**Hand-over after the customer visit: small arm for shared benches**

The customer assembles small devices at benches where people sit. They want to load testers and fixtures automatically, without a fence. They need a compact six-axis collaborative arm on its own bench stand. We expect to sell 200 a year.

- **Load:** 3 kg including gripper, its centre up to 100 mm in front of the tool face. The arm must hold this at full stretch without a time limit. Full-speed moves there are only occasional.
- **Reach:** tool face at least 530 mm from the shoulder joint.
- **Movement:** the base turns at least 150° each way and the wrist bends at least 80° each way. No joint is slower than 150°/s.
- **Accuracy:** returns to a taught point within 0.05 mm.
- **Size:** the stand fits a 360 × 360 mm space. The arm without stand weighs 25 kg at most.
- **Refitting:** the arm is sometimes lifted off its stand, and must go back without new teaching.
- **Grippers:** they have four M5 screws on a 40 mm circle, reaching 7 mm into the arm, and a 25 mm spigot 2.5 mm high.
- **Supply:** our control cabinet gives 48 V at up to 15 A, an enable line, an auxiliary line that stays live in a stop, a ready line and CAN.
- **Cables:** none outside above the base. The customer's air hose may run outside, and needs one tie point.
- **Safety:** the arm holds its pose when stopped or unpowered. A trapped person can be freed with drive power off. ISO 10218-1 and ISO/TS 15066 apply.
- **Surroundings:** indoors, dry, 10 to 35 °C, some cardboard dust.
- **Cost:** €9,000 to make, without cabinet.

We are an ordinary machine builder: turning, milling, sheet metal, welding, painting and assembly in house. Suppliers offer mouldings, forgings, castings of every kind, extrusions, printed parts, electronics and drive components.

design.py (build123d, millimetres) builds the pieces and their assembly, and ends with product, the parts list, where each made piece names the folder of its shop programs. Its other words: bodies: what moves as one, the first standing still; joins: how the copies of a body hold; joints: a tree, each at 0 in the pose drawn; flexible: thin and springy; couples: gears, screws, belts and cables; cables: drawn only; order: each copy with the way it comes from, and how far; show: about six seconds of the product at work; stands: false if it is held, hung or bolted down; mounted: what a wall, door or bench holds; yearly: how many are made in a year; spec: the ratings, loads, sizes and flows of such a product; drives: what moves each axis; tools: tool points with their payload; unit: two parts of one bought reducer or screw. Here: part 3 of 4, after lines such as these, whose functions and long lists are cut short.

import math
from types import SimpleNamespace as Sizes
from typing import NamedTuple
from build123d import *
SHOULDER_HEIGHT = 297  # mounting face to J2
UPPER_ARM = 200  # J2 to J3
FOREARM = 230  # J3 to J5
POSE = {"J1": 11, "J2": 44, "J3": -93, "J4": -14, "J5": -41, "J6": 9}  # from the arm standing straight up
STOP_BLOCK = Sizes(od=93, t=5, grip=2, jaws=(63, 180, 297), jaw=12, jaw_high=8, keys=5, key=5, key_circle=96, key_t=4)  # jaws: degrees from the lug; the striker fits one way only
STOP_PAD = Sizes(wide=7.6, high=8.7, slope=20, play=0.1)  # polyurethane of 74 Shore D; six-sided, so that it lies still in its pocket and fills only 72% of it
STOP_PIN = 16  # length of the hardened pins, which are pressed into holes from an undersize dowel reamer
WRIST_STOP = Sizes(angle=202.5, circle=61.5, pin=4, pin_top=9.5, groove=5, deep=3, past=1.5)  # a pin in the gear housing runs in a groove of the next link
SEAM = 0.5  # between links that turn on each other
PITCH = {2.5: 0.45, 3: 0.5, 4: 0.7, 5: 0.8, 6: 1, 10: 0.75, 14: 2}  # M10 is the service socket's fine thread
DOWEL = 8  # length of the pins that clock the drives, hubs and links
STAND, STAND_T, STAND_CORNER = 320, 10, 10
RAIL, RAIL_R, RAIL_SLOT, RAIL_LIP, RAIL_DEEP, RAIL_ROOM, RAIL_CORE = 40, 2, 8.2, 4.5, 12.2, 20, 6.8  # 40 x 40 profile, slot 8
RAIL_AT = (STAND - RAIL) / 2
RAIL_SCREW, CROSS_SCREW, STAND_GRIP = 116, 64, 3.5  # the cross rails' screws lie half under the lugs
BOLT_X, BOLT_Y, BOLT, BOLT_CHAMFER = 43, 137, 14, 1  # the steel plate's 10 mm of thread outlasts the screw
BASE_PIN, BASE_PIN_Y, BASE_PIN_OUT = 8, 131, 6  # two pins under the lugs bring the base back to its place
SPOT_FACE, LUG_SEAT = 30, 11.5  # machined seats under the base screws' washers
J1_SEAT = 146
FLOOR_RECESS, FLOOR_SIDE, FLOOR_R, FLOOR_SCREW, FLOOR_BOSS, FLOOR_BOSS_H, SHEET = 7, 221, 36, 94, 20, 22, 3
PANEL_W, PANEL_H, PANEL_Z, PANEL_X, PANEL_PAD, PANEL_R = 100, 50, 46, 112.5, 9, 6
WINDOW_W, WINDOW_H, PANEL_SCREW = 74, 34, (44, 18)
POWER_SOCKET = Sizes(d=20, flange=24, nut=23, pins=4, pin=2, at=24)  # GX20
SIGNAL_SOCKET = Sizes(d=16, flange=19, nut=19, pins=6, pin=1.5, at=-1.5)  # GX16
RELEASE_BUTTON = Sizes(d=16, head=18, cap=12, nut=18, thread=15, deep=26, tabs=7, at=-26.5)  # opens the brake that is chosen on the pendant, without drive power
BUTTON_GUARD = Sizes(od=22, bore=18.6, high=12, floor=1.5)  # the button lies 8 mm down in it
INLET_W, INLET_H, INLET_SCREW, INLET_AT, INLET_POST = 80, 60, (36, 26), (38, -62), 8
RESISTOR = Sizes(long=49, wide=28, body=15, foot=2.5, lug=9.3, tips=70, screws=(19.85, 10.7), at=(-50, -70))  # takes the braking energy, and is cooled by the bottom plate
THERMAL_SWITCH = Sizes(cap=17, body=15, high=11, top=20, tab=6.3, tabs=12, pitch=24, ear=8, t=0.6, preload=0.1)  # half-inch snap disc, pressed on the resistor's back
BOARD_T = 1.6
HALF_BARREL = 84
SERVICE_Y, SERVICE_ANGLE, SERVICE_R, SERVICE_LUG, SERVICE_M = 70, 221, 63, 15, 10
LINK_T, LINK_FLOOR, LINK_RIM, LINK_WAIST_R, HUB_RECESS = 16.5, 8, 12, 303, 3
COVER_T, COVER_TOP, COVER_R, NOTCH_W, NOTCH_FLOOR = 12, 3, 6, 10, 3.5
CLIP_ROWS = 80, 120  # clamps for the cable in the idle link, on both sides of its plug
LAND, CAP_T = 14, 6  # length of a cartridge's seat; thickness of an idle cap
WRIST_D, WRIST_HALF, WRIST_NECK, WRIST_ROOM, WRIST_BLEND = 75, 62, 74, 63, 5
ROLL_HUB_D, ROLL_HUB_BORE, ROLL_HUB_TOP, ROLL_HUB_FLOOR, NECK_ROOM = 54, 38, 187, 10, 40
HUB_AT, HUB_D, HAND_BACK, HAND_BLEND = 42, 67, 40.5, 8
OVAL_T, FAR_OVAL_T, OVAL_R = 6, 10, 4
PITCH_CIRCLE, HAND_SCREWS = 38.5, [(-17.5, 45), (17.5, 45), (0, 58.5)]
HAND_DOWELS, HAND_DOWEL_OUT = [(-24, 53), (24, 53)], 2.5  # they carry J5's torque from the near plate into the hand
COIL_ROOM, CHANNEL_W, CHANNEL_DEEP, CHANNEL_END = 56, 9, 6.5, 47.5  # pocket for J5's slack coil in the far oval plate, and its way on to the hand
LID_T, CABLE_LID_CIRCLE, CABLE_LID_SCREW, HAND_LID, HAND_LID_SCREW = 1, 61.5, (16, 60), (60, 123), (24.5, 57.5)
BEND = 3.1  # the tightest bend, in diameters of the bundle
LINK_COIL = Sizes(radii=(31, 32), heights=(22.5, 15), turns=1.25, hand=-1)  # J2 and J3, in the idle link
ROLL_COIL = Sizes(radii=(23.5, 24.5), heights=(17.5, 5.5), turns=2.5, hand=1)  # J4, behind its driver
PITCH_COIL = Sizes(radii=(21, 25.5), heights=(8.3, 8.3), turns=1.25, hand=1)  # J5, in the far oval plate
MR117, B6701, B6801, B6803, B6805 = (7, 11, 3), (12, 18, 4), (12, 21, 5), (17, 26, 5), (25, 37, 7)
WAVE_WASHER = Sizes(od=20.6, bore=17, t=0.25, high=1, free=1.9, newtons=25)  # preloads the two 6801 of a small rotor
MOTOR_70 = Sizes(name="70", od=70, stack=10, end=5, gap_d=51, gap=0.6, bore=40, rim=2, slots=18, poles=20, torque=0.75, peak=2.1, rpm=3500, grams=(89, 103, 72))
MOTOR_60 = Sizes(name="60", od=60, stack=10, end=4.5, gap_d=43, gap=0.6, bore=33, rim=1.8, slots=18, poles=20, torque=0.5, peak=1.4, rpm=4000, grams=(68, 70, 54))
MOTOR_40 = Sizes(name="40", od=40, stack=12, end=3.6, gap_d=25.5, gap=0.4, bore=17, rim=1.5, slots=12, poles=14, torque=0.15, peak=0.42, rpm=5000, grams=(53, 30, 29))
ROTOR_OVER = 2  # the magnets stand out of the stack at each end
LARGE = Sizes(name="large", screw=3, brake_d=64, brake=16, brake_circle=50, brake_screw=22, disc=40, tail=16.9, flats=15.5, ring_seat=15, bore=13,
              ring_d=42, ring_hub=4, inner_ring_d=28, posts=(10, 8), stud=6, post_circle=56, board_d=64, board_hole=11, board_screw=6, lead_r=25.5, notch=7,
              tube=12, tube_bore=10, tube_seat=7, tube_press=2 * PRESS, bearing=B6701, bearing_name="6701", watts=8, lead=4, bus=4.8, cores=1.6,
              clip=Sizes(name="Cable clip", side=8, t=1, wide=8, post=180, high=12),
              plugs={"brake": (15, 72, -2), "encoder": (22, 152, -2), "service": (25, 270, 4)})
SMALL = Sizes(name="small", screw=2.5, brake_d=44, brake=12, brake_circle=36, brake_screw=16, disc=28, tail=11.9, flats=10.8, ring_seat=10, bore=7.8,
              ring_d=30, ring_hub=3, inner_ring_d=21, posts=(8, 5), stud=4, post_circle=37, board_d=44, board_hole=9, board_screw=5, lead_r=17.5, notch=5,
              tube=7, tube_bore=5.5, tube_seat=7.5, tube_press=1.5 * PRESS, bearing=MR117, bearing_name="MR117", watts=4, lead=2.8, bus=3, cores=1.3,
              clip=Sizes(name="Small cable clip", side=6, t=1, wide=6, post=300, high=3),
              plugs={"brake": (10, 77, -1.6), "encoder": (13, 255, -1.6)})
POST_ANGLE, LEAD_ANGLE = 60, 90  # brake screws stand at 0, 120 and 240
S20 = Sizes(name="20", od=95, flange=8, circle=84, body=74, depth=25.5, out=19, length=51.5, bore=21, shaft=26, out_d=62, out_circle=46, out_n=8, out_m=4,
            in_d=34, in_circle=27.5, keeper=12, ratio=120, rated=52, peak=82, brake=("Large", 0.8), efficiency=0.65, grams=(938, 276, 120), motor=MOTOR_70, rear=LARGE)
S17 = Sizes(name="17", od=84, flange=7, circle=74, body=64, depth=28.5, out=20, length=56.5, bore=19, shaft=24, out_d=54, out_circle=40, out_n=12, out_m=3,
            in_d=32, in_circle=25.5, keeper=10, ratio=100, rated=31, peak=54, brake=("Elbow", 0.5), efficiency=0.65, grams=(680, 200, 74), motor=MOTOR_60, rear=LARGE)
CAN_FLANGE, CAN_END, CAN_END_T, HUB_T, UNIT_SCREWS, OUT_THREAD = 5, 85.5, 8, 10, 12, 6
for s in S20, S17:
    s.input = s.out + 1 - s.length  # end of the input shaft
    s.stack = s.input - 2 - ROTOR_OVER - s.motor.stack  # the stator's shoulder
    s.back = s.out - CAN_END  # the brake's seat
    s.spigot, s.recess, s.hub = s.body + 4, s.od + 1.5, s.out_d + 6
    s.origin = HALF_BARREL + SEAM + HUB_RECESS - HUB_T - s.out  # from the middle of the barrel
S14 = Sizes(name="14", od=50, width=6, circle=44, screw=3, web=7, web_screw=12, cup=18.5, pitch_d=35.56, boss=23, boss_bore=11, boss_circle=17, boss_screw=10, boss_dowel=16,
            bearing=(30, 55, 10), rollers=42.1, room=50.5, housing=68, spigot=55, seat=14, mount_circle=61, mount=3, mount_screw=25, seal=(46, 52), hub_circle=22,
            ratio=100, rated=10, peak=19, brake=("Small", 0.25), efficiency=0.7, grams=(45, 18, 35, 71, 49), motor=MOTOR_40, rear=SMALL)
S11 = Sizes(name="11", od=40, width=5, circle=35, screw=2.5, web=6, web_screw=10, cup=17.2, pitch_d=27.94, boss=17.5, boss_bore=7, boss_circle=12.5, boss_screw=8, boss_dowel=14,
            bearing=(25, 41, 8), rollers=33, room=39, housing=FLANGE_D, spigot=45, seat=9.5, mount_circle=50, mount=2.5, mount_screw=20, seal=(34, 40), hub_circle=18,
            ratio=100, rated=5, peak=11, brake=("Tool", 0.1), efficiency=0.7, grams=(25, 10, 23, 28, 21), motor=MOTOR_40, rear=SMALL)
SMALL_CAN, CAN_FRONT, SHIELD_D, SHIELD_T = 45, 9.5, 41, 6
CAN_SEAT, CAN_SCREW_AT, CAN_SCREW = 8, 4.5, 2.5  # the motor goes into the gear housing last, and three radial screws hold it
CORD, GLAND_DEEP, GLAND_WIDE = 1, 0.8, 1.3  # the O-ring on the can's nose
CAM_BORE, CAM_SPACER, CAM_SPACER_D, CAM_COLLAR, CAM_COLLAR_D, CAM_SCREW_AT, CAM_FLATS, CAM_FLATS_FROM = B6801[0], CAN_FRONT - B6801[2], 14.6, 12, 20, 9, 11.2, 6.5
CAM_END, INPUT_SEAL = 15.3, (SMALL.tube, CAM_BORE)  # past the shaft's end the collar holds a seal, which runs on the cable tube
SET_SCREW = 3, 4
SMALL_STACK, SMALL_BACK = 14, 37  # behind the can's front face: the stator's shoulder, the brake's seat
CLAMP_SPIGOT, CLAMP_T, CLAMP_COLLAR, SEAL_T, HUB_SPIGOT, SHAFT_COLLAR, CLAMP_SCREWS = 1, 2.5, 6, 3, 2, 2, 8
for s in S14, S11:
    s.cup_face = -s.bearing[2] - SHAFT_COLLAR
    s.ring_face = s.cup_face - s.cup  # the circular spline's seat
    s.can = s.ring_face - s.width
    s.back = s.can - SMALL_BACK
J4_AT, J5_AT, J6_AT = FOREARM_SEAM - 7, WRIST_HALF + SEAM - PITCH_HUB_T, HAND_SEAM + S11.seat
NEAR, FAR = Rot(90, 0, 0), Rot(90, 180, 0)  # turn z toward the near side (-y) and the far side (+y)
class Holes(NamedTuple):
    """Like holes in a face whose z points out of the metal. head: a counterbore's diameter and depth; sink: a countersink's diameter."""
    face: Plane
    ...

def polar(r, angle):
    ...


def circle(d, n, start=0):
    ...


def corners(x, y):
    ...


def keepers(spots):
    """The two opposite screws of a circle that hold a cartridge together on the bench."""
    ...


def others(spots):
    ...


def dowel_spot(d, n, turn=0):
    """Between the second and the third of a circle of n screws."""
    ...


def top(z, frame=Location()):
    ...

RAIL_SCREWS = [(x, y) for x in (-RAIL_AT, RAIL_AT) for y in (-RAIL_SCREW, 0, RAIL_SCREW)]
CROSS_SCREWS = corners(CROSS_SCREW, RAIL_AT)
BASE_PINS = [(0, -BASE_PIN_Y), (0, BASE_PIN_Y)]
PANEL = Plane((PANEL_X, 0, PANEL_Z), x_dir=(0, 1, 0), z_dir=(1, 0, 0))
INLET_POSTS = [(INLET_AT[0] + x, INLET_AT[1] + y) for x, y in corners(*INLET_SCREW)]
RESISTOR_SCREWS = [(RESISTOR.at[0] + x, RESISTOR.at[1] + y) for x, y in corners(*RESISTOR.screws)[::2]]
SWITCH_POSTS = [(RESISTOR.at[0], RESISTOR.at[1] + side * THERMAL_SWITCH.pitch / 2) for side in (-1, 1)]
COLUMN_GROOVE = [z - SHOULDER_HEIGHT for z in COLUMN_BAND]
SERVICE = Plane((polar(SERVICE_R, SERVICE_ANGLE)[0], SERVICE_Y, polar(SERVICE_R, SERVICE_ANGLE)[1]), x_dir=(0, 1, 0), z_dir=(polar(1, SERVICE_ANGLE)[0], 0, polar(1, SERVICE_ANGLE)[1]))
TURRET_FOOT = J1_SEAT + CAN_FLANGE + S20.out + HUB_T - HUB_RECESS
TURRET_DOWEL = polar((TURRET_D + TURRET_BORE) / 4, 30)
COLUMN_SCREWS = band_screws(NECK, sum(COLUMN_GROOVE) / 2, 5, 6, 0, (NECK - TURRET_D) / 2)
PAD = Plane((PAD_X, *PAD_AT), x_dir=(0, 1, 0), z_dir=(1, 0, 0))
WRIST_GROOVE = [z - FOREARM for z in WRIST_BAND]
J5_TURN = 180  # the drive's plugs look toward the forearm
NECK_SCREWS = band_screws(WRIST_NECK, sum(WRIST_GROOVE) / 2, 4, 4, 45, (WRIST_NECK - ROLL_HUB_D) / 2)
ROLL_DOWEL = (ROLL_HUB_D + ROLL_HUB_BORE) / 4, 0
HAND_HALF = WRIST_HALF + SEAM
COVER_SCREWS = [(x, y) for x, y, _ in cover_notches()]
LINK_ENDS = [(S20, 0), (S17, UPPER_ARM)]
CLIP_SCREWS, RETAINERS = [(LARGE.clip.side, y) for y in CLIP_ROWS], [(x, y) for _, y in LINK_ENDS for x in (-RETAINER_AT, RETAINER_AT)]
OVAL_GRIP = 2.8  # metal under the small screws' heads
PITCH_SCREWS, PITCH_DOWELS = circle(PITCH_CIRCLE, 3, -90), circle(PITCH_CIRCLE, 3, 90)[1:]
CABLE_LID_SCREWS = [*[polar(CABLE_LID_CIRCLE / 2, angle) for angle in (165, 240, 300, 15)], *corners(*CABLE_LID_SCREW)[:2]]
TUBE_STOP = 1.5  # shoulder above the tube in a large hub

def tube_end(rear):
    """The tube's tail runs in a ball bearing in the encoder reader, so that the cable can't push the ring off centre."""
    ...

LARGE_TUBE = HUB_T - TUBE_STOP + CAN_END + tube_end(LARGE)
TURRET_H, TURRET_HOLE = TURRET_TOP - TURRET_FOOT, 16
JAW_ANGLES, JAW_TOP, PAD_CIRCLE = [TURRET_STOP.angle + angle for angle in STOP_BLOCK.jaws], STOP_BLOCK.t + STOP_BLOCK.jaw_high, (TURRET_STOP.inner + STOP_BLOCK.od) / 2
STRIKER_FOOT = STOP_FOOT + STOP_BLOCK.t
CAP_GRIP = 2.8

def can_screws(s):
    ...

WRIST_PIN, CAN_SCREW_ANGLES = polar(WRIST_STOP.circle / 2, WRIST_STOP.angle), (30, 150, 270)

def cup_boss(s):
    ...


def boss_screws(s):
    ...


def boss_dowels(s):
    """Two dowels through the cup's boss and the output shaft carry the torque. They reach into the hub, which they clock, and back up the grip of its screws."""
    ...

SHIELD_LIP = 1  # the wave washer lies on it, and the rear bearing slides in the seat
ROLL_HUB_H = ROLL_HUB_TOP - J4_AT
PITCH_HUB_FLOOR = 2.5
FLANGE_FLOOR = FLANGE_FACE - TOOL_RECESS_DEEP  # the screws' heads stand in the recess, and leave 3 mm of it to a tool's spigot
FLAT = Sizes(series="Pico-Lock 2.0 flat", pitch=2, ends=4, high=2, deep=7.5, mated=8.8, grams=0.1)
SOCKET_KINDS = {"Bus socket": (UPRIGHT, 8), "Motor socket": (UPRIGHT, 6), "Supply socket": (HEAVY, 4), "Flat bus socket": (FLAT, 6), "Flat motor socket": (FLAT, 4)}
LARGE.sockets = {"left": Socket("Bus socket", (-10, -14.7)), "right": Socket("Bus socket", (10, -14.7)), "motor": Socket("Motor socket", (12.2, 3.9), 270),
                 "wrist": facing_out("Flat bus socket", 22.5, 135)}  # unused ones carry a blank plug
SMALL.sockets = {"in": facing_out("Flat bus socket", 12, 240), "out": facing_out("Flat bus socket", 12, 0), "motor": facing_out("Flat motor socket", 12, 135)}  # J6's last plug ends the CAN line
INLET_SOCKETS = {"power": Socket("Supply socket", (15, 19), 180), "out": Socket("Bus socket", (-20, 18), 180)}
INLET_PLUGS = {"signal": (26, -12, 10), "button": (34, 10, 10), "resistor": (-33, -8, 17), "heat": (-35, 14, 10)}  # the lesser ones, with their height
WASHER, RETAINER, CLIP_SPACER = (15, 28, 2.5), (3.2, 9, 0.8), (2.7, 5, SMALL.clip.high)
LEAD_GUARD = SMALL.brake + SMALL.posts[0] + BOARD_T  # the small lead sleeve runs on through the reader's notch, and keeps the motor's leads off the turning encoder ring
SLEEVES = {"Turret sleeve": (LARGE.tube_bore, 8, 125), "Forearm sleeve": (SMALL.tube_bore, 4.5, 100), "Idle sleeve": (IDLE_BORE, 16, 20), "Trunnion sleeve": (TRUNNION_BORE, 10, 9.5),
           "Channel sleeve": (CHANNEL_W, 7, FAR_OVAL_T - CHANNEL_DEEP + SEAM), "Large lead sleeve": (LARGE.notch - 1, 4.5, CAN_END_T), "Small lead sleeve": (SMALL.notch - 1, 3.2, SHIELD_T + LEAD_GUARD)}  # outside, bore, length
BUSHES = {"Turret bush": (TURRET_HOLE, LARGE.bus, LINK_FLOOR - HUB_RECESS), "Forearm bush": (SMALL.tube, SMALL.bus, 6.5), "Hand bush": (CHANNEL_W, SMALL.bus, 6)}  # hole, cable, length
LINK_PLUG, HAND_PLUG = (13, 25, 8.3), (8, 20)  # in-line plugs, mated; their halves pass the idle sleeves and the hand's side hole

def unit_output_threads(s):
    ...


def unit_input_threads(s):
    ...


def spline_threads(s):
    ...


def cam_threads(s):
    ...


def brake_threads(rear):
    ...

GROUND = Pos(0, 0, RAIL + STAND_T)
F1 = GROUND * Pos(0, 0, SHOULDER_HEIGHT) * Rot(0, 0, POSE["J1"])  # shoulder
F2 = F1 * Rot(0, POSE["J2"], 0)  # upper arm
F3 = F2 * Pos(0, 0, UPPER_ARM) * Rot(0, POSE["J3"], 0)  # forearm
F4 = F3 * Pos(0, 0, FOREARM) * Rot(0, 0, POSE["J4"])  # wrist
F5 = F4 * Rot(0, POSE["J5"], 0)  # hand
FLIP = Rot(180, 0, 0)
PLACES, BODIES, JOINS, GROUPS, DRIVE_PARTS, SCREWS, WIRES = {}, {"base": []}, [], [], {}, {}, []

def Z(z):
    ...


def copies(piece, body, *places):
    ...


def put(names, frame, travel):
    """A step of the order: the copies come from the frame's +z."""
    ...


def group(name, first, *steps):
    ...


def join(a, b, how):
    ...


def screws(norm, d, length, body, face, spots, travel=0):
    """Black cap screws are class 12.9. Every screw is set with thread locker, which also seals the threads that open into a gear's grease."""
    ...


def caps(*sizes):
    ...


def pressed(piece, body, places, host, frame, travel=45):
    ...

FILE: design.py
def dowel(d, body, face, spot, host):
    return pressed(f"Dowel {d}x{DOWEL}", body, [face * Pos(*spot, -DOWEL / 2)], host, face)


def bush(name, body, mouth, host):
    return pressed(name, body, [mouth], host, mouth)


def sleeve(name, body, mouth, host):
    liner = copies(name, body, mouth)
    join(liner, [host], "glue")
    return put(liner, mouth, SLEEVES[name][2] + 10)


def ball_bearing(number, place, outer_body, inner_body):
    return copies(f"Bearing {number} outer ring", outer_body, place), copies(f"Bearing {number} inner ring", inner_body, place)


def motor(m, place, body, rotor_body):
    return copies(f"Stator {m.name}", body, place) + copies(f"Windings {m.name}", body, place), copies(f"Rotor {m.name}", rotor_body, place)


def cable(d, finish, *bends):
    """A cable through corners (body, frame, point) or (body, frame, point, radius), each rounded to three diameters or to its wider radius."""
    bodies, p = [b[0] for b in bends], [(b[1] * Pos(*b[2])).position for b in bends]
    legs, radii = [b - a for a, b in zip(p, p[1:])], [max([BEND * d, *b[3:]]) for b in bends[1:]]
    want = [0, *[r * math.tan(math.radians(a.get_angle(b)) / 2) for r, a, b in zip(radii, legs, legs[1:])], 0]
    room = [min(1, leg.length / max(a + b, 1e-6)) for leg, a, b in zip(legs, want, want[1:])]
    cut = [0, *[w * min(a, b) for w, a, b in zip(want[1:], room, room[1:])], 0]
    through = []
    for k, leg in enumerate(legs):
        u = leg.normalized()
        ends = [(bodies[k], p[k] + u * cut[k]), (bodies[k + 1], p[k + 1] - u * cut[k + 1])]
        for body, at in ends[:1] if 0 < k < len(legs) - 1 and (ends[0][1] - ends[1][1]).length < 1 else ends:
            if not through or (at - Vector(through[-1][1])).length > 0.5:
                through.append([body, [round(v, 2) for v in at], [round(v, 4) for v in u]])
    WIRES.append({"d": d, "finish": finish, "through": through})


def board_front(rear):
    return rear.brake + sum(rear.posts) + BOARD_T


def plug(rear, name, more=0):
    r, angle, high = rear.plugs[name]
    return *polar(r, angle), board_front(rear) + high + BOARD_T * (high > 0) + more


def mouth(socket, more=0):
    """Where the cores leave a plug, from the board's top."""
    kind = SOCKET_KINDS[socket.piece][0]
    return tuple((socket.place * (Pos(0, -FLAT.mated - more, FLAT.high / 2) if kind is FLAT else Z(kind.high + more))).position)


def over(r, angle, high):
    return *polar(r, angle), high


def on(body, frame, *points, radius=0):
    return [(body, frame, p, radius) for p in points]


def coil(c, d, body, frame, end):
    """The corners of a slack coil about the frame's z. It leaves the axis, curls out to its first radius, and ends at the angle end."""
    bend, steps, start = BEND * d, round(8 * c.turns), end - 360 * c.turns * c.hand
    centre, curl = Vector(*over(c.radii[0] - bend, start, c.heights[0])), 135
    first = centre + Vector(*polar(bend, start - c.hand * curl)) + Vector(*polar(1.15 * bend, start + c.hand * curl))
    way_on = on(body, frame, tuple(first), *[tuple(centre + Vector(*polar(bend / math.cos(math.radians(curl / 4)), start - c.hand * curl * k / 4))) for k in (3, 1)])
    for k in range(steps):
        r, high = [a + (b - a) * (k + 0.5) / steps for a, b in (c.radii, c.heights)]
        way_on += on(body, frame, over(r / math.cos(math.pi / 8), start + c.hand * 45 * (k + 0.5), high), radius=0.95 * r)
    return way_on


def toward(c, far):
    """The angle at which a coil must end, to run straight on to a place so far along y."""
    return 90 - c.hand * math.degrees(math.acos(c.radii[1] / far))


def clip_place(joint):
    """On a post behind a driver, with the cable along y. The clips of J1 and J4 lie outboard and lead into a loop; the others lead to the axis."""
    part = DRIVE_PARTS[joint]
    c, r = part.size.rear.clip, part.size.rear.post_circle / 2
    turn = 180 if joint in ("J1", "J4") else math.degrees(math.asin(c.side / r)) - 90
    return part.face * Pos(*over(r, c.post, c.high)) * Rot(0, 0, c.post + turn) * Pos(-c.side, 0)


def clip_steps(joint):
    """The clip keeps the joint's twist from the plug."""
    part, place = DRIVE_PARTS[joint], clip_place(joint)
    rear, c = part.size.rear, part.size.rear.clip
    return [put(copies(c.name, part.body, place), place, 15),
            caps(rear.screw, rear.board_screw if rear is LARGE else 10, part.body, part.face * Z(c.high + 2 * c.t), [polar(rear.post_circle / 2, c.post)])]


def fitted_board(name, piece, body, place, sockets):
    board, steps = copies(piece, body, place), []
    for socket in sockets.values():
        part = copies(socket.piece, body, place * Z(BOARD_T) * socket.place)
        join(part, board, "solder")
        steps.append(put(part, place, 10))
    return group(name, board, *steps)


def board_screws(rear, body, face, clipped):
    """Where the harness leaves a driver for the next joint, one of its posts is raised for a clip."""
    c, posts = rear.clip, circle(rear.post_circle, 3, POST_ANGLE)
    if not clipped:
        return [caps(rear.screw, rear.board_screw, body, face, posts)]
    post, riser = polar(rear.post_circle / 2, c.post), f"Standoff M3x{c.high}" if rear is LARGE else "Clip spacer"
    return [caps(rear.screw, rear.board_screw, body, face, [p for p in posts if math.dist(p, post) > 1]), put(copies(riser, body, face * Pos(*post)), face, 15)]


def cartridge_rear(joint, s, back, body, rotor_body, out_body, shaft, tube, shield, winding_z):
    """Brake, encoders and driver behind the frame back, with their leads."""
    rear, m = s.rear, s.motor
    size, posts = rear.name.capitalize(), circle(rear.post_circle, 3, POST_ANGLE)
    reader_z, board_z = rear.brake + rear.posts[0], board_front(rear)
    face = DRIVE_PARTS[joint].face = back * Z(board_z + BOARD_T)
    motor_ring, output_ring = copies(f"{size} motor encoder ring", rotor_body, back), copies(f"{size} output encoder ring", out_body, back)
    reader, (outer, inner) = copies(f"{size} encoder reader", body, back * Z(reader_z)), ball_bearing(rear.bearing_name, back * Z(reader_z), body, out_body)
    for pair in (motor_ring, shaft, "glue"), (output_ring, tube, "glue"), (outer, reader, "glue"):
        join(*pair)
    lead, socket = polar(rear.lead_r, LEAD_ANGLE), rear.sockets["motor"]
    coil = polar(min(max(rear.lead_r, m.gap_d / 2 + 2.5), m.od / 2 - m.rim - 0.5), LEAD_ANGLE)
    from_coil, turn = on(body, back, (*coil, winding_z), (*lead, winding_z * 0.5)), mouth(socket, BEND * rear.lead)
    if rear is LARGE:
        cable(rear.lead, "red silicone", *from_coil, *on(body, face, (*lead, turn[2]), turn, mouth(socket)))
    else:  # from the reader on, the three cores lie side by side
        cable(rear.lead, "red silicone", *from_coil, (body, back, (*lead, reader_z)))
        cable(rear.cores, "red silicone", (body, back, (*lead, reader_z)), *on(body, face, (*lead, 1), over(25.5, 98, 1), over(26, 116, 1), mouth(socket, 4.6), mouth(socket)))
    beside, brake_plug = (rear.notch / 2 - 0.7, rear.board_d / 2 - 1.5), plug(rear, "brake")
    cable(1.2, "red silicone", *on(body, back, (*beside, rear.brake - 3), (*beside, brake_plug[2]), brake_plug))
    r, angle, _ = rear.plugs["encoder"]
    cable(1.2, "grey plastic", *on(body, back, over(r, angle - 38 + math.degrees(1.5 / r), reader_z + BOARD_T + 0.9), plug(rear, "encoder")))
    liner = sleeve(f"{size} lead sleeve", body, back * Pos(*lead, 0 if rear is LARGE else LEAD_GUARD), shield[0])
    flush, standing = ([liner], []) if rear is LARGE else ([], [liner])  # the long sleeve follows the brake's screws and the posts, and leaves their tools room
    return [*flush,
            put(copies(f"{s.brake[0]} brake", body, back) + copies(f"{s.brake[0]} brake disc", rotor_body, back), back, 45),
            caps(rear.screw, rear.brake_screw, body, back * Z(rear.brake), circle(rear.brake_circle, 3)),
            put(motor_ring, back, 20), put(output_ring, back, 20),
            put(copies(f"Standoff M{rear.screw}x{rear.posts[0]}", body, *[back * Pos(*p, rear.brake) for p in posts]), back, 20), *standing,
            put(group(f"{joint} reader set", reader, put(outer + inner, back * FLIP, 10)), back, 20),
            put(copies(f"Standoff M{rear.screw}x{rear.posts[1]}", body, *[back * Pos(*p, reader_z + BOARD_T) for p in posts]), back, 20),
            put(fitted_board(f"{joint} driver", f"{size} driver board", body, back * Z(board_z), rear.sockets), back, 20),
            *board_screws(rear, body, face, clipped=joint != "J6"), *(clip_steps(joint) if joint not in ("J1", "J6") else [])]  # J1's clip follows from below, and no cable passes J6


def large_cartridge(joint, s, at, out, body, out_body, casting, block=False):
    """at: the frame of the unit's housing; out: the same, turned with the output; block: the stop block goes under the flange's screws."""
    rotor_body, n, back, flange = f"{joint} rotor", s.name, at * Z(s.back) * FLIP, circle(s.circle, UNIT_SCREWS)
    output, cam = copies(f"Reducer {n} output", out_body, out), copies(f"Reducer {n} input", rotor_body, at)
    stator, rotor = motor(s.motor, at * Z(s.stack), body, rotor_body)
    shaft, can = copies(f"Rotor shaft {n}", rotor_body, at), copies(f"Motor can {n}", body, at)
    outer, inner = ball_bearing(6803, at * Z(s.back + CAN_END_T - B6803[2]), body, rotor_body)
    hub, tube = copies(f"Output hub {n}", out_body, out * Z(s.out)), copies("Large cable tube", out_body, out * Z(s.out + HUB_T - TUBE_STOP - LARGE_TUBE))
    for pair in (rotor, shaft, "glue"), (stator, can, "glue"), (inner, shaft, "press"), (tube, hub, "press"):
        join(*pair)
    DRIVE_PARTS[joint] = Sizes(size=s, body=body, stator=stator[0], rotor=rotor[0], cam=cam[0], output=output[0], back=back)
    cartridge = group(f"{joint} drive", copies(f"Reducer {n} housing", body, at) + output + cam,
                      put(group(f"{joint} rotor set", shaft, put(rotor, back, 65)), back, 20),
                      caps(3, 20, rotor_body, at * Z(s.stack - ROTOR_OVER) * FLIP, circle(s.in_circle, 6), 70),
                      put(outer + inner, back, 35), put(group(f"{joint} stator set", can, put(stator, at, 60)), back, 95),
                      caps(3, s.keeper, body, at * Z(s.flange), keepers(flange), 30),
                      put(group(f"{joint} hub set", hub, put(tube, back, 15), dowel(3, out_body, out * Z(s.out + HUB_T), dowel_spot(s.out_circle, s.out_n), hub[0])), at, 125),
                      caps(s.out_m, 10, out_body, out * Z(s.out + HUB_T / 2), keepers(circle(s.out_circle, s.out_n))),
                      *cartridge_rear(joint, s, back, body, rotor_body, out_body, shaft, tube, can, s.back - s.stack + s.motor.end))
    stop, more = ([put(copies("Stop block", body, at * Z(s.flange)), at, 25)], STOP_BLOCK.grip) if block else ([], 0)
    return [dowel(3, body, at * Z(-CAN_FLANGE), dowel_spot(s.circle, UNIT_SCREWS), casting), put(cartridge, at, 150), *stop, caps(3, 20 + more, body, at * Z(s.flange + more), others(flange), 55)]

def small_cartridge(joint, s, at, out, body, out_body, housing, casting):
    rotor_body, n, front, back, mount = f"{joint} rotor", s.name, at * Z(s.can), at * Z(s.back) * FLIP, circle(s.mount_circle, CLAMP_SCREWS)
    stator, rotor = motor(s.motor, front * Z(-SMALL_STACK - s.motor.stack), body, rotor_body)
    shaft, can, shield = copies("Small rotor shaft", rotor_body, front), copies(f"Motor can {n}", body, front), copies("Rear shield", body, at * Z(s.back))
    first, second = ball_bearing(6801, front * Z(-CAN_FRONT), body, rotor_body), ball_bearing(6801, at * Z(s.back + SHIELD_LIP + WAVE_WASHER.high), body, rotor_body)
    spring, grubs = copies("Wave washer", body, at * Z(s.back + SHIELD_LIP)), [at * h.face.location * Z(SET_SCREW[1] - h.depth) for h in cam_threads(s)]
    cam, cup = copies(f"Wave generator {n}", rotor_body, at), copies(f"Flexspline {n}", out_body, out)
    rollers = copies(f"Output bearing {n} outer ring", body, at) + copies(f"Output bearing {n} inner ring", out_body, out)
    output, tube = copies(f"Output shaft {n}", out_body, out), copies("Small cable tube", out_body, out * Z(s.back - tube_end(SMALL)))
    clamp, seal = copies(f"Clamp ring {n}", body, at), copies(f"Lip seal {n}", body, at * Z(CLAMP_COLLAR - SEAL_T))
    case, input_seal = copies(housing, body, at), copies("Input seal", rotor_body, front * Z(CAM_END) * FLIP)
    for pair in ((rotor, shaft, "glue"), (stator, can, "glue"), (first[0], can, "press"), (first[1], shaft, "press"), (second[1], shaft, "press"),
                 (shield, can, "press"), (tube, output, "press"), (seal, clamp, "press"), (cam, shaft, "press"), (input_seal, cam, "press")):
        join(*pair)
    DRIVE_PARTS[joint] = Sizes(size=s, body=body, stator=stator[0], rotor=rotor[0], cam=cam[0], output=cup[0], back=back)
    motor_set = group(f"{joint} motor set", can, put(first[0] + first[1], back, 40), put(stator, back, 40),
                      put(group(f"{joint} rotor set", shaft, put(rotor, back, 50), put(second[0] + second[1], back, 30)), back, 60),
                      put(group(f"{joint} shield set", shield, put(spring, at, 12)), back, 30),
                      put(cam, at, 20), *[put(copies("Set screw", rotor_body, grub), grub, 8) for grub in grubs], put(input_seal, at, 8),
                      put(copies(f"O-ring {n}", body, front * Z(-GLAND_WIDE / 2)), at, 20))
    boss = out * Z(s.cup_face - cup_boss(s))
    output_set = group(f"{joint} output set", output, put(rollers, at, 15), put(tube, back, 15),
                       pressed(f"Dowel {s.screw}x{s.boss_dowel}", out_body, [boss * Pos(*p) for p in boss_dowels(s)], output[0], at, 20),
                       put(cup, back, 95), caps(s.screw, s.boss_screw, out_body, boss * FLIP, boss_screws(s), 95))
    stop = [pressed("Wrist stop pin", body, [at * Pos(*WRIST_PIN, WRIST_STOP.pin_top - STOP_PIN)], case[0], at, 20)] if s is S14 else []
    # As the gear's maker asks: the round cup goes into the circular spline first, and the cam last, while the rotor is turned by hand
    cartridge = group(f"{joint} drive", case, put(copies(f"Circular spline {n}", body, at), back, 20), caps(s.screw, s.web_screw, body, at * Z(s.ring_face + s.web), circle(s.circle, 6), 50),
                      put(output_set, at, 115), put(group(f"{joint} clamp set", clamp, put(seal, at, 8)), at, 20), caps(s.mount, 8, body, at * Z(CLAMP_SPIGOT + CLAMP_T), keepers(mount), 25), *stop,
                      put(motor_set, back, 85), *radial_screws(can_screws(s), at, body, CAN_SCREW, 8),
                      *cartridge_rear(joint, s, back, body, rotor_body, out_body, shaft, tube, shield, SMALL_STACK + s.motor.stack + s.motor.end - SMALL_BACK))
    return [dowel(s.mount, body, at * Z(-s.seat), dowel_spot(s.mount_circle, CLAMP_SCREWS), casting), put(cartridge, at, 130),
            caps(s.mount, s.mount_screw, body, at * Z(CLAMP_SPIGOT + CLAMP_T), others(mount), 35)]


def radial_screws(holes, frame, body, d, length):
    return [screws("ISO10642", d, length, body, frame * h.face.location * Z(-0.5), h.spots) for h in holes]


def bonded_band(piece, body, place, housing):
    strip = copies(piece, body, place)
    join(strip, housing, "glue")
    return {"put": strip, "in_place": "wound"}  # it comes rolled, and is sprung open round its groove


def stand_steps():
    long, cross = [copies(piece, "base", *[Rot(0, 0, angle) * Pos(RAIL_AT, 0, RAIL / 2) for angle in angles]) for piece, angles in (("Long rail", (180, 0)), ("Cross rail", (270, 90)))]
    nuts = [copies("Slot nut", "base", Pos(*p, RAIL - RAIL_LIP) * Rot(0, 0, 90 * (p in RAIL_SCREWS))) for p in RAIL_SCREWS + sorted(CROSS_SCREWS, key=lambda p: p[::-1])]
    rails = [group(f"rail {k + 1}", [bar], *[put(nut, end, STAND) for nut in some]) for k, (bar, some, end) in
             enumerate(zip(long + cross, (nuts[:3], nuts[3:6], nuts[6:8], nuts[8:]), (FAR, FAR, Rot(0, 90, 0), Rot(0, 90, 0))))]
    return [{"put": rails[0]}, *[put(r, GROUND, 50) for r in (rails[2], rails[3], rails[1])], put(copies("Stand plate", "base", Z(RAIL)), GROUND, 30),
            caps(6, 14, "base", Z(RAIL + STAND_GRIP), RAIL_SCREWS + CROSS_SCREWS, 25),
            pressed("Base pin", "base", [Pos(*p, RAIL) for p in BASE_PINS], "Stand plate-1", GROUND, 20)]


def base_steps():
    floor, panel, bolts = GROUND * Z(FLOOR_RECESS - SHEET), GROUND * PANEL.location, corners(BOLT_X, BOLT_Y)
    sockets = [step for s, name in ((POWER_SOCKET, "Power socket"), (SIGNAL_SOCKET, "Signal socket")) for step in
               (put(copies(name, "base", panel * Pos(s.at, 0)), panel * FLIP, 20), put(copies(name + " nut", "base", panel * Pos(s.at, 0, SHEET)), panel, 18))]
    guard, j1 = panel * Pos(RELEASE_BUTTON.at, 0, SHEET), GROUND * Z(J1_SEAT + CAN_FLANGE)
    button, switch = guard * Z(BUTTON_GUARD.floor), floor * Z(SHEET + RESISTOR.body)
    sockets += [put(copies("Button guard", "base", guard), panel, 15), put(copies("Release button", "base", button) + copies("Release button cap", "base", button), panel, 50),
                put(copies("Release button nut", "base", guard * Z(-SHEET - 2) * Rot(0, 0, 30)), panel * FLIP, 35)]
    pads = copies("Stop pad", "base", *[GROUND * Rot(0, 0, angle) * Z(STRIKER_FOOT + STOP_PAD.high / 2) * side for angle in JAW_ANGLES for side in (Location(), FLIP)])
    inlet = group("inlet", copies("Bottom plate", "base", floor),
                  put(copies(f"Standoff M3x{INLET_POST}", "base", *[floor * Pos(*p, SHEET) for p in INLET_POSTS]), floor, 15),
                  put(fitted_board("inlet circuit", "Inlet board", "base", floor * Pos(*INLET_AT, SHEET + INLET_POST), INLET_SOCKETS), floor, 15),
                  caps(3, 6, "base", floor * Z(SHEET + INLET_POST + BOARD_T), INLET_POSTS),
                  put(copies("Brake resistor", "base", floor * Pos(*RESISTOR.at, SHEET)), floor, 20), caps(3, 5, "base", floor * Z(SHEET + RESISTOR.foot), RESISTOR_SCREWS, 20),
                  put(copies(f"Standoff M3x{RESISTOR.body}", "base", *[floor * Pos(*p, SHEET) for p in SWITCH_POSTS]), floor, 25),
                  put(copies("Thermal switch", "base", switch * Pos(*RESISTOR.at)), floor, 15), caps(3, 5, "base", switch * Z(THERMAL_SWITCH.preload + THERMAL_SWITCH.t), SWITCH_POSTS, 30))
    base = group("foot", copies("Base", "base", GROUND),
                 *large_cartridge("J1", S20, j1, j1 * Rot(0, 0, POSE["J1"]), "base", "shoulder", "Base-1", block=True), *clip_steps("J1"),
                 put(pads, GROUND, 20), put(copies("Stop striker", "base", GROUND * Z(STRIKER_FOOT)), GROUND, 25),
                 sleeve("Turret sleeve", "shoulder", F1 * Z(TURRET_FOOT + HUB_RECESS - SHOULDER_HEIGHT), "Large cable tube-1"),
                 put(group("panel", copies("Connector panel", "base", panel), *sockets), panel, 45), screws("ISO7380", 4, 10, "base", panel * Z(SHEET), corners(*PANEL_SCREW)),
                 put(inlet, FLIP, 45), screws("ISO7380", 4, 10, "base", floor * FLIP, corners(FLOOR_SCREW, FLOOR_SCREW)))
    return [put(base, GROUND, 30), put(copies("Washer M14", "base", *[GROUND * Pos(*p, LUG_SEAT) for p in bolts]), GROUND, 20), caps(BOLT, 25, "base", GROUND * Z(LUG_SEAT + WASHER[2]), bolts)]


def barrel_steps(joint, s, frame, link_frame, body, casting):
    end, cap = frame * FAR * Z(HALF_BARREL), casting + " idle cap"
    return [*large_cartridge(joint, s, frame * NEAR * Z(s.origin), link_frame * NEAR * Z(s.origin), body, "upper arm", casting + "-1"),
            put(copies(cap, body, end), end, 20), sleeve("Idle sleeve", body, end * Z(SEAM + LINK_FLOOR + 4), cap + "-1"), caps(3, 8, body, end * Z(CAP_GRIP - CAP_T), circle(s.circle, 6), 25)]


def shoulder_steps():
    cup, shoulder = F1 * Z(TURRET_FOOT - SHOULDER_HEIGHT), copies("Shoulder", "shoulder", F1)
    turret = group("turret", copies("Turret cup", "shoulder", cup), dowel(4, "shoulder", cup * Z(TURRET_H), TURRET_DOWEL, "Turret cup-1"))
    return [put(turret, F1, 25), caps(4, 20, "shoulder", cup * Z(LINK_FLOOR), others(circle(S20.out_circle, S20.out_n)), 70), bush("Turret bush", "shoulder", cup * Z(LINK_FLOOR), "Turret cup-1"),
            put(shoulder, F1, 70), *radial_screws(COLUMN_SCREWS, F1, "shoulder", 5, 16), bonded_band("Column band", "shoulder", F1 * Z(COLUMN_GROOVE[0]), shoulder),
            put(copies("Service socket", "shoulder", F1 * SERVICE.location), F1 * SERVICE.location, 15), *barrel_steps("J2", S20, F1, F2, "shoulder", "Shoulder")]


def upper_arm_steps():
    near, far = F2 * NEAR * Z(HALF_BARREL + SEAM), F2 * FAR * Z(HALF_BARREL + SEAM)
    # J4 is plugged on the bench and goes in first; its lead is drawn out at the barrel's far end, and is plugged into J3 before the cap goes on
    elbow = group("elbow", copies("Elbow", "forearm", F3), *small_cartridge("J4", S14, F3 * Z(J4_AT), F4 * Z(J4_AT - FOREARM), "forearm", "wrist", "Gear housing", "Elbow-1"),
                  *barrel_steps("J3", S17, F3, F2 * Z(UPPER_ARM), "forearm", "Elbow"),
                  screws("ISO7380", 4, 8, "forearm", F3 * PAD.location, [(0, 0)]))
    bolted = [caps(s.out_m, 20, "upper arm", near * Pos(0, y, LINK_FLOOR), others(circle(s.out_circle, s.out_n)), 35) for s, y in LINK_ENDS]
    idle, rings, clips = copies("Idle link", "upper arm", far), [], []
    for (_, y), body, cap in zip(LINK_ENDS, ("shoulder", "forearm"), ("Shoulder idle cap-1", "Elbow idle cap-1")):
        outer, inner = ball_bearing(6805, far * Pos(0, y, LINK_FLOOR - B6805[2]), "upper arm", body)
        clip = copies("Circlip", body, far * Pos(0, y, LINK_FLOOR + 0.05))
        join(outer, idle, "press")
        join(clip, [cap], "snap")
        rings.append(put(outer + inner, far, 20))
        clips += clip
    retainers = [put(copies("Retaining washer", "upper arm", *[far * Pos(*p, LINK_FLOOR) for p in RETAINERS]), far, 15), caps(3, 5, "upper arm", far * Z(LINK_FLOOR + RETAINER[2]), RETAINERS, 20)]
    covers = [step for side in (near, far) for step in (put(copies("Link cover", "upper arm", side * Z(LINK_T)), side, 20), caps(4, 12, "upper arm", side * Z(LINK_T + NOTCH_FLOOR), COVER_SCREWS, 25))]
    return [put(copies("Drive link", "upper arm", near), near, 20), bolted[0], put(elbow, far, 20), bolted[1], put(group("idle side", idle, *rings, *retainers), far, 25), put(clips, far, 15),
            put(copies("Link plug", "upper arm", far * Pos(0, UPPER_ARM / 2, LINK_FLOOR)), far, 20),  # the leads of J2 and J3 come through the trunnions, and meet here
            put(copies("Cable clip", "upper arm", *[far * Pos(0, y, LINK_FLOOR) for y in CLIP_ROWS]), far, 20), caps(3, 6, "upper arm", far * Z(LINK_FLOOR + 2 * LARGE.clip.t), CLIP_SCREWS, 20), *covers]


def wrist_steps():
    hub, end, wrist = F4 * Z(J4_AT - FOREARM), F4 * FAR * Z(WRIST_HALF), copies("Wrist", "wrist", F4)
    pitch, flange = F5 * NEAR * Z(J5_AT), F5 * Z(J6_AT) * Rot(0, 0, POSE["J6"])
    near, far, lid = F5 * NEAR * Z(HAND_HALF), F5 * FAR * Z(HAND_HALF), F5 * Z(HAND_BACK) * FLIP
    cap, (outer, inner) = copies("Wrist idle cap", "wrist", end), ball_bearing(6803, end * Z(-B6803[2]), "wrist", "hand")
    join(outer, cap, "press")
    hand = group("hand set", copies("Hand", "hand", F5), *small_cartridge("J6", S11, F5 * Z(J6_AT), flange, "hand", "flange", "Nose", "Hand-1"),
                 put(copies("Tool flange", "flange", flange), flange, 20), caps(3, 20, "flange", flange * Z(FLANGE_FLOOR), circle(S11.hub_circle, 6, 30), 30),
                 put(copies("Hand lid", "hand", lid), lid, 10), screws("ISO7380", 2.5, 6, "hand", lid * Z(LID_T), corners(*HAND_LID_SCREW)),
                 *[dowel(3, "hand", near * Z(HAND_DOWEL_OUT - DOWEL / 2), spot, "Hand-1") for spot in HAND_DOWELS],
                 put(copies("Near oval plate", "hand", near), near, 15), caps(3, 10, "hand", near * Z(OVAL_GRIP), HAND_SCREWS))
    side_hole = far * Pos(0, CHANNEL_END, -4)
    # The hubs get their dowels on the bench, so that no press bears on a gear or its bearing
    roll_hub = group("roll hub set", copies("Roll hub", "wrist", hub), dowel(3, "wrist", hub * Z(ROLL_HUB_H), ROLL_DOWEL, "Roll hub-1"))
    pitch_hub = group("pitch hub set", copies("Pitch hub", "hand", pitch), *[dowel(3, "hand", near * Z(HAND_DOWEL_OUT - DOWEL / 2), spot, "Pitch hub-1") for spot in PITCH_DOWELS])
    return [put(roll_hub, hub, 20), caps(3, 20, "wrist", hub * Z(ROLL_HUB_FLOOR), circle(S14.hub_circle, 6, 30), 45),
            sleeve("Forearm sleeve", "wrist", hub * Z(ROLL_HUB_FLOOR - BUSHES["Forearm bush"][2]), "Small cable tube-1"), bush("Forearm bush", "wrist", hub * Z(ROLL_HUB_FLOOR), "Roll hub-1"),
            put(wrist, hub, 30), *radial_screws(NECK_SCREWS, F4, "wrist", 4, 16), bonded_band("Wrist band", "wrist", F4 * Z(WRIST_GROOVE[0]), wrist),
            *small_cartridge("J5", S14, F4 * NEAR * Z(J5_AT) * Rot(0, 0, J5_TURN), pitch, "wrist", "hand", "Gear housing", "Wrist-1"),
            put(pitch_hub, pitch, 20), caps(3, 12, "hand", pitch * Z(PITCH_HUB_FLOOR), circle(S14.hub_circle, 6, 30)),
            put(group("wrist cap set", cap, put(outer + inner, end, 12)), end, 15), screws("ISO10642", 3, 10, "wrist", end, circle(S14.mount_circle, 4, 45)),
            put(hand, near, 135), caps(4, 8, "hand", near * Z(OVAL_T - 4), PITCH_SCREWS),
            put(copies("Far oval plate", "hand", far), far, 15), caps(3, 10, "hand", far * Z(OVAL_GRIP), HAND_SCREWS),
            sleeve("Trunnion sleeve", "hand", far * Z(FAR_OVAL_T - CHANNEL_DEEP + SEAM), "Far oval plate-1"),
            put(copies("Hand plug", "hand", side_hole * Z(-7.5)), far, 45), bush("Hand bush", "hand", side_hole, "Hand-1"),  # the leads of J5 and J6 are joined outside, and pushed in
            sleeve("Channel sleeve", "hand", far * Z(SLEEVES["Channel sleeve"][2]) * Pos(0, CHANNEL_END), "Far oval plate-1"),
            put(copies("Cable lid", "hand", far * Z(FAR_OVAL_T)), far, 10), screws("ISO7380", 2.5, 6, "hand", far * Z(FAR_OVAL_T + LID_T), CABLE_LID_SCREWS)]


ORDER = stand_steps() + base_steps() + shoulder_steps() + upper_arm_steps() + wrist_steps()


def lay_harness():
    """From driver to driver, loose fine-stranded cores with FEP insulation and no braid, drawn as one bundle. To J3: four of 0.75 mm2 (1.6 across) and four of 0.25 (1.0);
    beyond it: two of 0.5 mm2 (1.3) and four of 0.14 (0.8); CAN is a twisted pair. At each joint they lie free in a slack loop or coil between two clips or bushes,
    long enough for less than 360 degrees a metre. At each plug they lie side by side.
    The leads through the tubes of J1 and J4 and through J5's trunnion get their plugs' housings after threading."""
    def at(joint, *points):
        return on(DRIVE_PARTS[joint].body, DRIVE_PARTS[joint].face, *points)

    def out_of(joint, name, more):
        socket = DRIVE_PARTS[joint].size.rear.sockets[name]
        return at(joint, mouth(socket), mouth(socket, more))

    def into(joint, name, more):
        return out_of(joint, name, more)[::-1]

    def inlet(name, more):
        x, y, z = mouth(INLET_SOCKETS[name]) if name in INLET_SOCKETS else INLET_PLUGS[name]
        return INLET_AT[0] + x, INLET_AT[1] + y, FLOOR_RECESS + INLET_POST + BOARD_T + z + more

    def from_clip(joint, *cores):
        """Lays the cores from the plug to the joint's clip, and gives the bundle's way through it."""
        rear = DRIVE_PARTS[joint].size.rear
        c, inward = rear.clip, -1 if joint in ("J1", "J4") else 1
        ends = on(DRIVE_PARTS[joint].body, clip_place(joint), *[(0, inward * y, c.t + rear.bus / 2) for y in (c.wide / 2 + 1.5 * BEND * rear.cores, c.wide / 2 + 0.5, -c.wide / 2 - 1.3)])
        cable(rear.cores, black, *(out_of(joint, "left", 6.5) if rear is LARGE else out_of(joint, "out", 5)), *at(joint, *cores), *ends[:2])
        return ends[1:]

    def to_axis(joint, *cores):
        rear = DRIVE_PARTS[joint].size.rear
        return [from_clip(joint, *cores)[0], *at(joint, (0, 0, rear.clip.high + rear.clip.t + rear.bus / 2))]

    def in_base(*points, radius=0):
        return on("base", GROUND, *points, radius=radius)

    def down_to(name, z):
        return in_base((*inlet(name, 0)[:2], z), inlet(name, 0))

    bus, thin, black, grey, red = LARGE.bus, SMALL.bus, "black rubber", "grey plastic", "red silicone"
    pins, tabs, loop_z = PANEL_X - 13.5, PANEL_X + SHEET + BUTTON_GUARD.floor - RELEASE_BUTTON.deep - RELEASE_BUTTON.tabs, FLOOR_RECESS + 4

    # Each lead to the inlet board is plugged there and has a service loop: the bottom plate comes down 150 mm before any is taut
    y = POWER_SOCKET.at
    cable(bus, black, *in_base((pins, y, PANEL_Z), (80, y, PANEL_Z), (80, 84, PANEL_Z), (52, 84, 68)), *down_to("power", 68))
    y = SIGNAL_SOCKET.at
    cable(4, grey, *in_base((pins, y, PANEL_Z), (85, y, PANEL_Z), (85, y, 74), (85, -88, 74), (25, -88, 74), (25, -74, 48)), *down_to("signal", 48))
    y = RELEASE_BUTTON.at
    cable(2, grey, *in_base((tabs, y, PANEL_Z), (68, y, PANEL_Z), (68, 55, 48), (68, 55, 34)), *down_to("button", 34))
    fork = in_base((10, 34, 23))
    cable(bus, black, *down_to("out", 55)[::-1], *in_base((41, -20, 55), (41, 72, 48), (10, 72, 23)), *fork)
    cable(LARGE.cores, black, *fork, *into("J1", "right", 6.8))

    # On the bottom plate
    (x, y), tip, z = RESISTOR.at, RESISTOR.tips / 2, FLOOR_RECESS + RESISTOR.body / 2
    cable(2, red, *down_to("resistor", 41)[::-1], *in_base((x + tip + 6.3, y, 41), (x + tip + 6.3, y, z), (x + tip, y, z)))
    cable(2, red, *down_to("resistor", 46)[::-1], *in_base((x + 25, y - 22, 46), (x - 15, y - 22, 36), (x - tip - 7, y, 30), (x - tip - 7, y, z), (x - tip, y, z)))
    for side, z in (1, 48), (-1, 52):
        tab = x + side * THERMAL_SWITCH.tabs / 2, y
        cable(1.5, grey, *in_base((*tab, FLOOR_RECESS + RESISTOR.body + THERMAL_SWITCH.top), (*tab, z)), *down_to("heat", z))

    # From the clip behind J1's driver round a loop in the base, through J1 to J2; and J2's service socket
    fork = at("J2", over(42, -35, 10))
    cable(bus, black, *from_clip("J1", (-24, -24, 24)), *in_base((-36, -40, 32), (-86, -40, 18), (-86, 88, loop_z), (0, 88, loop_z), radius=24), *in_base((0, 0, loop_z), (0, 0, 45)),
          *on("shoulder", F1, (0, 0, -110), (0, 0, -43)), *at("J2", over(44, 78, -18), over(45, 35, -8), over(45, -10, 2)), *fork)
    cable(LARGE.cores, black, *fork, *at("J2", over(39, -47, 14), over(30, -56, 24)), *into("J2", "right", 6.5))
    x, y, _ = plug(LARGE, "service")
    cable(thin, grey, *on("shoulder", F1 * SERVICE.location, (0, 0, -7), (0, 0, -34)), *at("J2", (-22, -6, 30), (x, y, 30), (x, y, LARGE.plugs["service"][2])))

    # From J2 and from J3 through the trunnion and a coil to the plug in the idle link
    link, lead_in, z = F2 * FAR * Z(HALF_BARREL + SEAM), CLIP_ROWS[0] - 14, LINK_FLOOR + LARGE.clip.t + bus / 2
    for joint, end in ("J2", link), ("J3", link * Pos(0, UPPER_ARM) * Rot(0, 0, 180)):
        cable(bus, black, *to_axis(joint, over(27, 234, 24), over(38, 218, 16)), *coil(LINK_COIL, bus, "upper arm", end, toward(LINK_COIL, lead_in)),
              *on("upper arm", end, (0, lead_in, z), (0, (UPPER_ARM - LINK_PLUG[1]) / 2, z), radius=30))

    # From J3's fused outlet round its can to J4, outside that joint's coil
    start, end = at("J3", over(39, 160, 0)), at("J4", over(29.5, 240, 14))
    cable(SMALL.cores, black, *out_of("J3", "wrist", 6.5), *at("J3", over(39.5, 150, 1)), *start)
    cable(thin, black, *start, *at("J3", over(40, 190, -5), over(40, 222, -17)), *on("forearm", F3, (-14.75, 25.5, 32)), *end)
    cable(SMALL.cores, black, *end, *into("J4", "in", 9.2))

    # Round the coil behind J4's driver and through J4 to J5
    end = at("J5", over(25.5, 240, -7))
    cable(thin, black, *from_clip("J4", over(26, -15, 3)), *coil(ROLL_COIL, thin, "forearm", DRIVE_PARTS["J4"].face, SMALL.clip.post - 20)[::-1], ("forearm", F3, (0, 0, 66)),
          *on("wrist", F4, (0, 0, -60), (0, 0, -28.5), (13, 20, -23)), *end)
    cable(SMALL.cores, black, *end, *into("J5", "in", 4.7))

    # Through J5 and the coil in the far oval plate to the hand's plug; J6's lead has a loop, so that the plug can be drawn out
    plug_y, loop_z, plate = HAND_HALF - 11.5, HAND_BACK + 3, F5 * FAR * Z(HAND_HALF)
    cable(thin, black, *to_axis("J5", over(26.5, -20, 3)), *coil(PITCH_COIL, thin, "hand", plate, toward(PITCH_COIL, CHANNEL_END)),
          *on("hand", plate, (0, CHANNEL_END, PITCH_COIL.heights[1])), *on("hand", F5, (0, plug_y, CHANNEL_END)))
    end = on("hand", F5, (-21, 10, loop_z))
    cable(thin, black, *on("hand", F5, (0, plug_y - HAND_PLUG[1], CHANNEL_END), (0, 26, CHANNEL_END), (0, 14, loop_z), (0, -24, loop_z), (-21, -24, loop_z)), *end)
    cable(SMALL.cores, black, *end, *on("hand", F5, (-23, 24, loop_z + 2)), *into("J6", "in", 9))


lay_harness()


def made(material, finish, *names):
    return {n: {"folder": n.lower().replace(" ", "_"), "material": material, "finish": finish} for n in names}


def bought(name, material, finish, grams, threads=(), **more):
    listed = [{"male": False, "d": h.d, "pitch": PITCH[h.d], "from": list(h.face.from_local_coords((*p, 0))), "to": list(h.face.from_local_coords((*p, -h.depth)))} for h in threads for p in h.spots]
    return {"bought": name, "material": material, "finish": finish, "grams": grams, **({"threads": listed} if listed else {}), **more}


def axial_thread(male, d, pitch, z0, z1):
    return {"male": male, "d": d, "pitch": pitch, "from": [0, 0, z0], "to": [0, 0, z1]}

def bought_pieces():
    pieces = {name: {"bought": f"{norm} M{d}x{length}", "finish": "stainless steel" if d > 5 else "blackened steel"} for name, (norm, d, length) in SCREWS.items()}
    pieces |= {f"Bearing {n} {side} ring": {"bought": f"BEARING {n}"} for n in (6801, 6803, 6805) for side in ("outer", "inner")}
    pieces |= {f"Bearing {rear.bearing_name} {side} ring": bought("shielded ball bearing {}, {} x {} x {}".format(rear.bearing_name, *rear.bearing), "bearing steel", "ground steel", grams)
               for rear, both in ((LARGE, (1.9, 1.1)), (SMALL, (0.5, 0.3))) for side, grams in zip(("outer", "inner"), both)}
    pieces |= {f"Dowel {d}x{length}": {"bought": f"ISO2338 {d}x{length}"} for d, length in ((2.5, DOWEL), (3, DOWEL), (4, DOWEL), (S14.screw, S14.boss_dowel), (S11.screw, S11.boss_dowel))}
    pieces["Base pin"] = {"bought": f"ISO2338 {BASE_PIN}x{STAND_T + BASE_PIN_OUT}"}
    pieces["Wrist stop pin"] = bought(f"hardened dowel pin {WRIST_STOP.pin} m6 x {STOP_PIN}, steel, ISO 8734", "hardened steel, 60 HRC", "ground steel", 1.6)
    pieces |= {name: bought(f"nylon sleeve {od} x {bore_d}, cable bush", "PA6", "white plastic", round(0.0009 * (od ** 2 - bore_d ** 2) * length, 2)) for name, (od, bore_d, length) in SLEEVES.items()}
    pieces |= {name: bought(f"slit rubber cable bush for hole {hole}, cable {d}", "rubber NBR", "black rubber", round(0.001 * (hole ** 2 - d ** 2) * length, 2)) for name, (hole, d, length) in BUSHES.items()}
    pieces |= {rear.clip.name: bought(f"nylon P-clip for cable {rear.bus}, M{rear.screw}", "PA6", "white plastic", grams) for rear, grams in ((LARGE, 0.4), (SMALL, 0.15))}
    pieces["Clip spacer"] = bought("spacer sleeve {1} x {0} x {2}, brass".format(*CLIP_SPACER), "brass", "brass", 0.35)
    for name, (kind, pins) in SOCKET_KINDS.items():
        pieces[name] = bought(f"{kind.series} board connector, {pins} pins, with its latched plug", "PA66 with tinned contacts", "black plastic", round(kind.grams * pins, 1))
    pieces["Link plug"] = bought("Micro-Fit 3.0 in-line connector, 8 pins, plug and socket on the cable", "PA66 with tinned contacts", "black plastic", 3.5)
    pieces["Hand plug"] = bought(f"in-line circular connector {HAND_PLUG[0]} mm, 6 pins, 5 A, plug and socket on the cable", "PA66 with gilded contacts", "black plastic", 2)
    pieces["Brake resistor"] = bought("wirewound resistor 5.6 ohm, 50 W, in an aluminium case", "aluminium and ceramic", "gold anodised aluminium", 32)
    pieces["Thermal switch"] = bought("half-inch snap-disc thermal switch 100 C, normally closed, on a flat bracket, with 6.3 mm tabs", "phenolic, with aluminium cap and steel bracket", "black plastic", 6.1)
    b = RELEASE_BUTTON
    kind = f"stainless push button for a {b.d} mm hole, momentary, 48 V 3 A"
    pieces["Release button"] = bought(kind, "stainless steel 304", "stainless steel", 13.7) | {"threads": [axial_thread(True, b.d, 1, 0, -b.thread)]}
    pieces["Release button cap"] = bought(kind, "stainless steel 304", "stainless steel", 2.3)
    pieces["Release button nut"] = bought(f"panel nut M{b.d} x 1, {b.nut} across", "brass", "nickel", 1.6) | {"threads": [axial_thread(False, b.d, 1, 0, 2)]}
    pieces["Input seal"] = bought("rotary shaft seal {} x {} x {}, nbr".format(*INPUT_SEAL, SEAL_T), "rubber NBR", "black rubber", 0.4)
    pieces["Washer M14"] = {"bought": "ISO7089 M14", "finish": "stainless steel"}
    pieces["Retaining washer"] = bought("large or penny washer ISO7093 M3, 9 x 0.8, zinc steel", "mild steel", "zinc steel", 0.35)
    pieces["Set screw"] = {"bought": "ISO4026 M{}x{}".format(*SET_SCREW), "finish": "blackened steel"}
    pieces["Wave washer"] = bought("wave spring washer for bearing 6801, {od} x {bore} x {t}, free height {free}, {newtons} N".format(**vars(WAVE_WASHER)), "spring steel", "bright steel", 0.2, flexible=True)
    pieces["Slot nut"] = bought("T-slot nut for profile, slot 8, M6, drop-in with ball, steel", "mild steel", "zinc steel", 13.8, [Holes(top(1.2), [(0, 0)], 6, 7.6)])
    pieces["Circlip"] = bought("shaft circlip DIN 471 25 x 1.2, groove 23.9 x 1.3", "spring steel", "blackened steel", 1.8, flexible=True)
    pieces["Service socket"] = bought("circular connector M8 A, 4 pins, front mount, 30 V, 3 A, with dust cap", "brass", "dark grey steel", 9) | {"threads": [axial_thread(True, SERVICE_M, PITCH[SERVICE_M], 0, -7)]}
    for name, s, amps, grams in ("Power socket", POWER_SOCKET, 10, 19), ("Signal socket", SIGNAL_SOCKET, 5, 12):
        kind = f"GX aviation connector, {s.d} mm panel socket, {s.pins} pins, {amps} A a pin"
        pieces[name] = bought(kind, "zinc alloy", "nickel", grams) | {"threads": [axial_thread(True, s.d, 1, 0, 13)]}
        pieces[name + " nut"] = bought(f"panel nut M{s.d} x 1", "brass", "nickel", 2) | {"threads": [axial_thread(False, s.d, 1, 0, 2)]}
    for m in MOTOR_70, MOTOR_60, MOTOR_40:
        kind = f"frameless torque motor {m.od} x {m.stack}, bore {m.bore}, {m.torque} N m, 48 V"
        pieces |= {f"Stator {m.name}": bought(kind, "laminated silicon steel", "steel", m.grams[0]), f"Windings {m.name}": bought(kind, "copper, potted", "copper", m.grams[1]),
                   f"Rotor {m.name}": bought(kind, "steel ring with neodymium magnets", "nickel", m.grams[2])}
    for s in S20, S17:
        kind = f"strain wave reducer, high-torque hollow unit {s.name}, {s.ratio} to 1, {s.rated} N m, bore {s.bore}, with crossed roller bearing and seals"
        pieces |= {f"Reducer {s.name} housing": bought(kind, "alloy steel", "grey steel", s.grams[0]),
                   f"Reducer {s.name} output": bought(kind, "bearing steel", "bright steel", s.grams[1], [unit_output_threads(s)]),
                   f"Reducer {s.name} input": bought(kind, "alloy steel", "bright steel", s.grams[2], [unit_input_threads(s)])}
    for s in S14, S11:
        kind = f"strain wave reducer, {'high-torque ' * (s is S14)}cup component set {s.name}, {s.ratio} to 1, {s.rated} N m, tapped spline, pin holes in the boss, cam bored {CAM_BORE} M6 to order"
        rollers = "crossed roller bearing {} x {} x {}, split outer ring".format(*s.bearing)
        pieces |= {f"Circular spline {s.name}": bought(kind, "cast iron", "grey steel", s.grams[0], [spline_threads(s)]), f"Flexspline {s.name}": bought(kind, "alloy steel", "bright steel", s.grams[1]),
                   f"Wave generator {s.name}": bought(kind, "bearing steel", "bright steel", s.grams[2], cam_threads(s)),
                   f"Output bearing {s.name} outer ring": bought(rollers, "bearing steel", "ground steel", s.grams[3]), f"Output bearing {s.name} inner ring": bought(rollers, "bearing steel", "ground steel", s.grams[4]),
                   f"Lip seal {s.name}": bought(f"rotary shaft seal {s.seal[0]} x {s.seal[1]} x {SEAL_T}, nbr", "rubber NBR", "black rubber", 2),
                   f"O-ring {s.name}": {"bought": f"ORING {s.od - 2 * CORD}x{CORD}"}}
    for s in S20, S17, S14, S11:
        (name, torque), rear, grams = s.brake, s.rear, (270, 25) if s.rear is LARGE else (90, 10)
        kind = f"spring-applied brake {torque} N m, 48 V {rear.watts} W, hollow, {rear.brake_d} x {rear.brake}"
        pieces |= {f"{name} brake": bought(kind, "mild steel S235", "zinc steel", grams[0], [brake_threads(rear)]), f"{name} brake disc": bought(kind, "steel hub, disc with linings", "black linings", grams[1])}
    for rear, grams in (LARGE, (30, 10, 11)), (SMALL, (13, 4, 5)):
        size = rear.name.capitalize()
        pieces |= {f"{size} motor encoder ring": bought(f"magnetic code ring {rear.ring_d}, bore {rear.ring_seat}, 17 bit", "stainless steel", "dark grey steel", grams[0]),
                   f"{size} output encoder ring": bought(f"magnetic code ring {rear.inner_ring_d}, bore {rear.tube}, 19 bit", "stainless steel", "dark grey steel", grams[1]),
                   f"{size} encoder reader": bought(f"dual absolute encoder reader {rear.board_d}, 3.3 V, SPI, with bearing hub", "FR4", "blue plastic", grams[2])}
        for length in [*rear.posts, *[rear.clip.high, RESISTOR.body] * (rear is LARGE)]:
            pieces[f"Standoff M{rear.screw}x{length}"] = bought(f"male-female hexagon standoff M{rear.screw} x {length} + {rear.stud}, brass", "brass", "brass", round(0.07 * rear.screw * length, 1)) | {
                "threads": [axial_thread(True, rear.screw, PITCH[rear.screw], 0, -rear.stud), axial_thread(False, rear.screw, PITCH[rear.screw], length, length - rear.stud)]}
    return pieces


AXES = {"J1": ("base", "shoulder", F1, (0, 0, 1)), "J2": ("shoulder", "upper arm", F1, (0, 1, 0)), "J3": ("upper arm", "forearm", F3, (0, 1, 0)),
        "J4": ("forearm", "wrist", F4, (0, 0, 1)), "J5": ("wrist", "hand", F4, (0, 1, 0)), "J6": ("hand", "flange", F5, (0, 0, 1))}


def drive(joint):
    """The lesser of what the motor gives through the gear and what the gear is rated for; the driver's current limit keeps the peak."""
    part = DRIVE_PARTS[joint]
    s, gain = part.size, part.size.ratio * part.size.efficiency
    return {"joint": joint, "by": [part.stator, part.rotor], "rated": math.floor(min(s.motor.torque * gain, s.rated)), "peak": math.floor(min(s.motor.peak * gain, s.peak)),
            "speed": s.motor.rpm * 6 / s.ratio, "brake": True}


def reach_to(**angles):
    return {joint: angle - POSE[joint] for joint, angle in angles.items()}


WHITE = "#f0f0ee paint"
product = {
    "name": "Six-axis arm, 3 kg payload",
    "yearly": 200,
    "pieces": {
        **made("aluminium A356", WHITE, "Base", "Shoulder", "Elbow", "Wrist", "Hand"),
        **made("aluminium 6061-T6", WHITE, "Drive link", "Idle link", "Link cover", "Near oval plate", "Nose"),
        **made("aluminium 7075-T6", WHITE, "Tool flange"),
        **made("aluminium 6061-T6", "dark grey anodised aluminium", "Far oval plate", "Button guard"),
        **made("aluminium 5052-H32", "dark grey anodised aluminium", "Cable lid"),
        **made("aluminium 5052-H32", WHITE, "Hand lid"),
        **{name: entry | {"flexible": True} for name, entry in made("aluminium 5052-H32", "#22246e paint", "Column band", "Wrist band").items()},
        **made("mild steel S235", "#77746f steel", "Stand plate"),
        **made("alloy steel 42CrMo4", "blackened steel", "Stop striker"),
        **made("TPU", "#c8862a plastic", "Stop pad"),
        **made("aluminium 6063-T6", "dark grey anodised aluminium", "Long rail", "Cross rail"),
        **made("steel DC01", "zinc steel", "Bottom plate", "Connector panel"),
        **made("aluminium 6061-T6", "aluminium", "Motor can 20", "Motor can 17", "Motor can 14", "Motor can 11", "Rear shield", "Gear housing", "Wrist idle cap"),
        **made("aluminium 7075-T6", "aluminium", "Output hub 20", "Output hub 17", "Turret cup", "Stop block", "Shoulder idle cap", "Elbow idle cap", "Clamp ring 14", "Clamp ring 11"),
        **made("stainless steel 303", "stainless steel", "Rotor shaft 20", "Rotor shaft 17", "Small rotor shaft", "Output shaft 14", "Output shaft 11", "Roll hub", "Pitch hub"),
        **made("stainless steel 304", "stainless steel", "Large cable tube", "Small cable tube"),
        **made("FR4", "green", "Large driver board", "Small driver board", "Inlet board"),
        **bought_pieces()},
    "bodies": BODIES,
    "joins": JOINS,
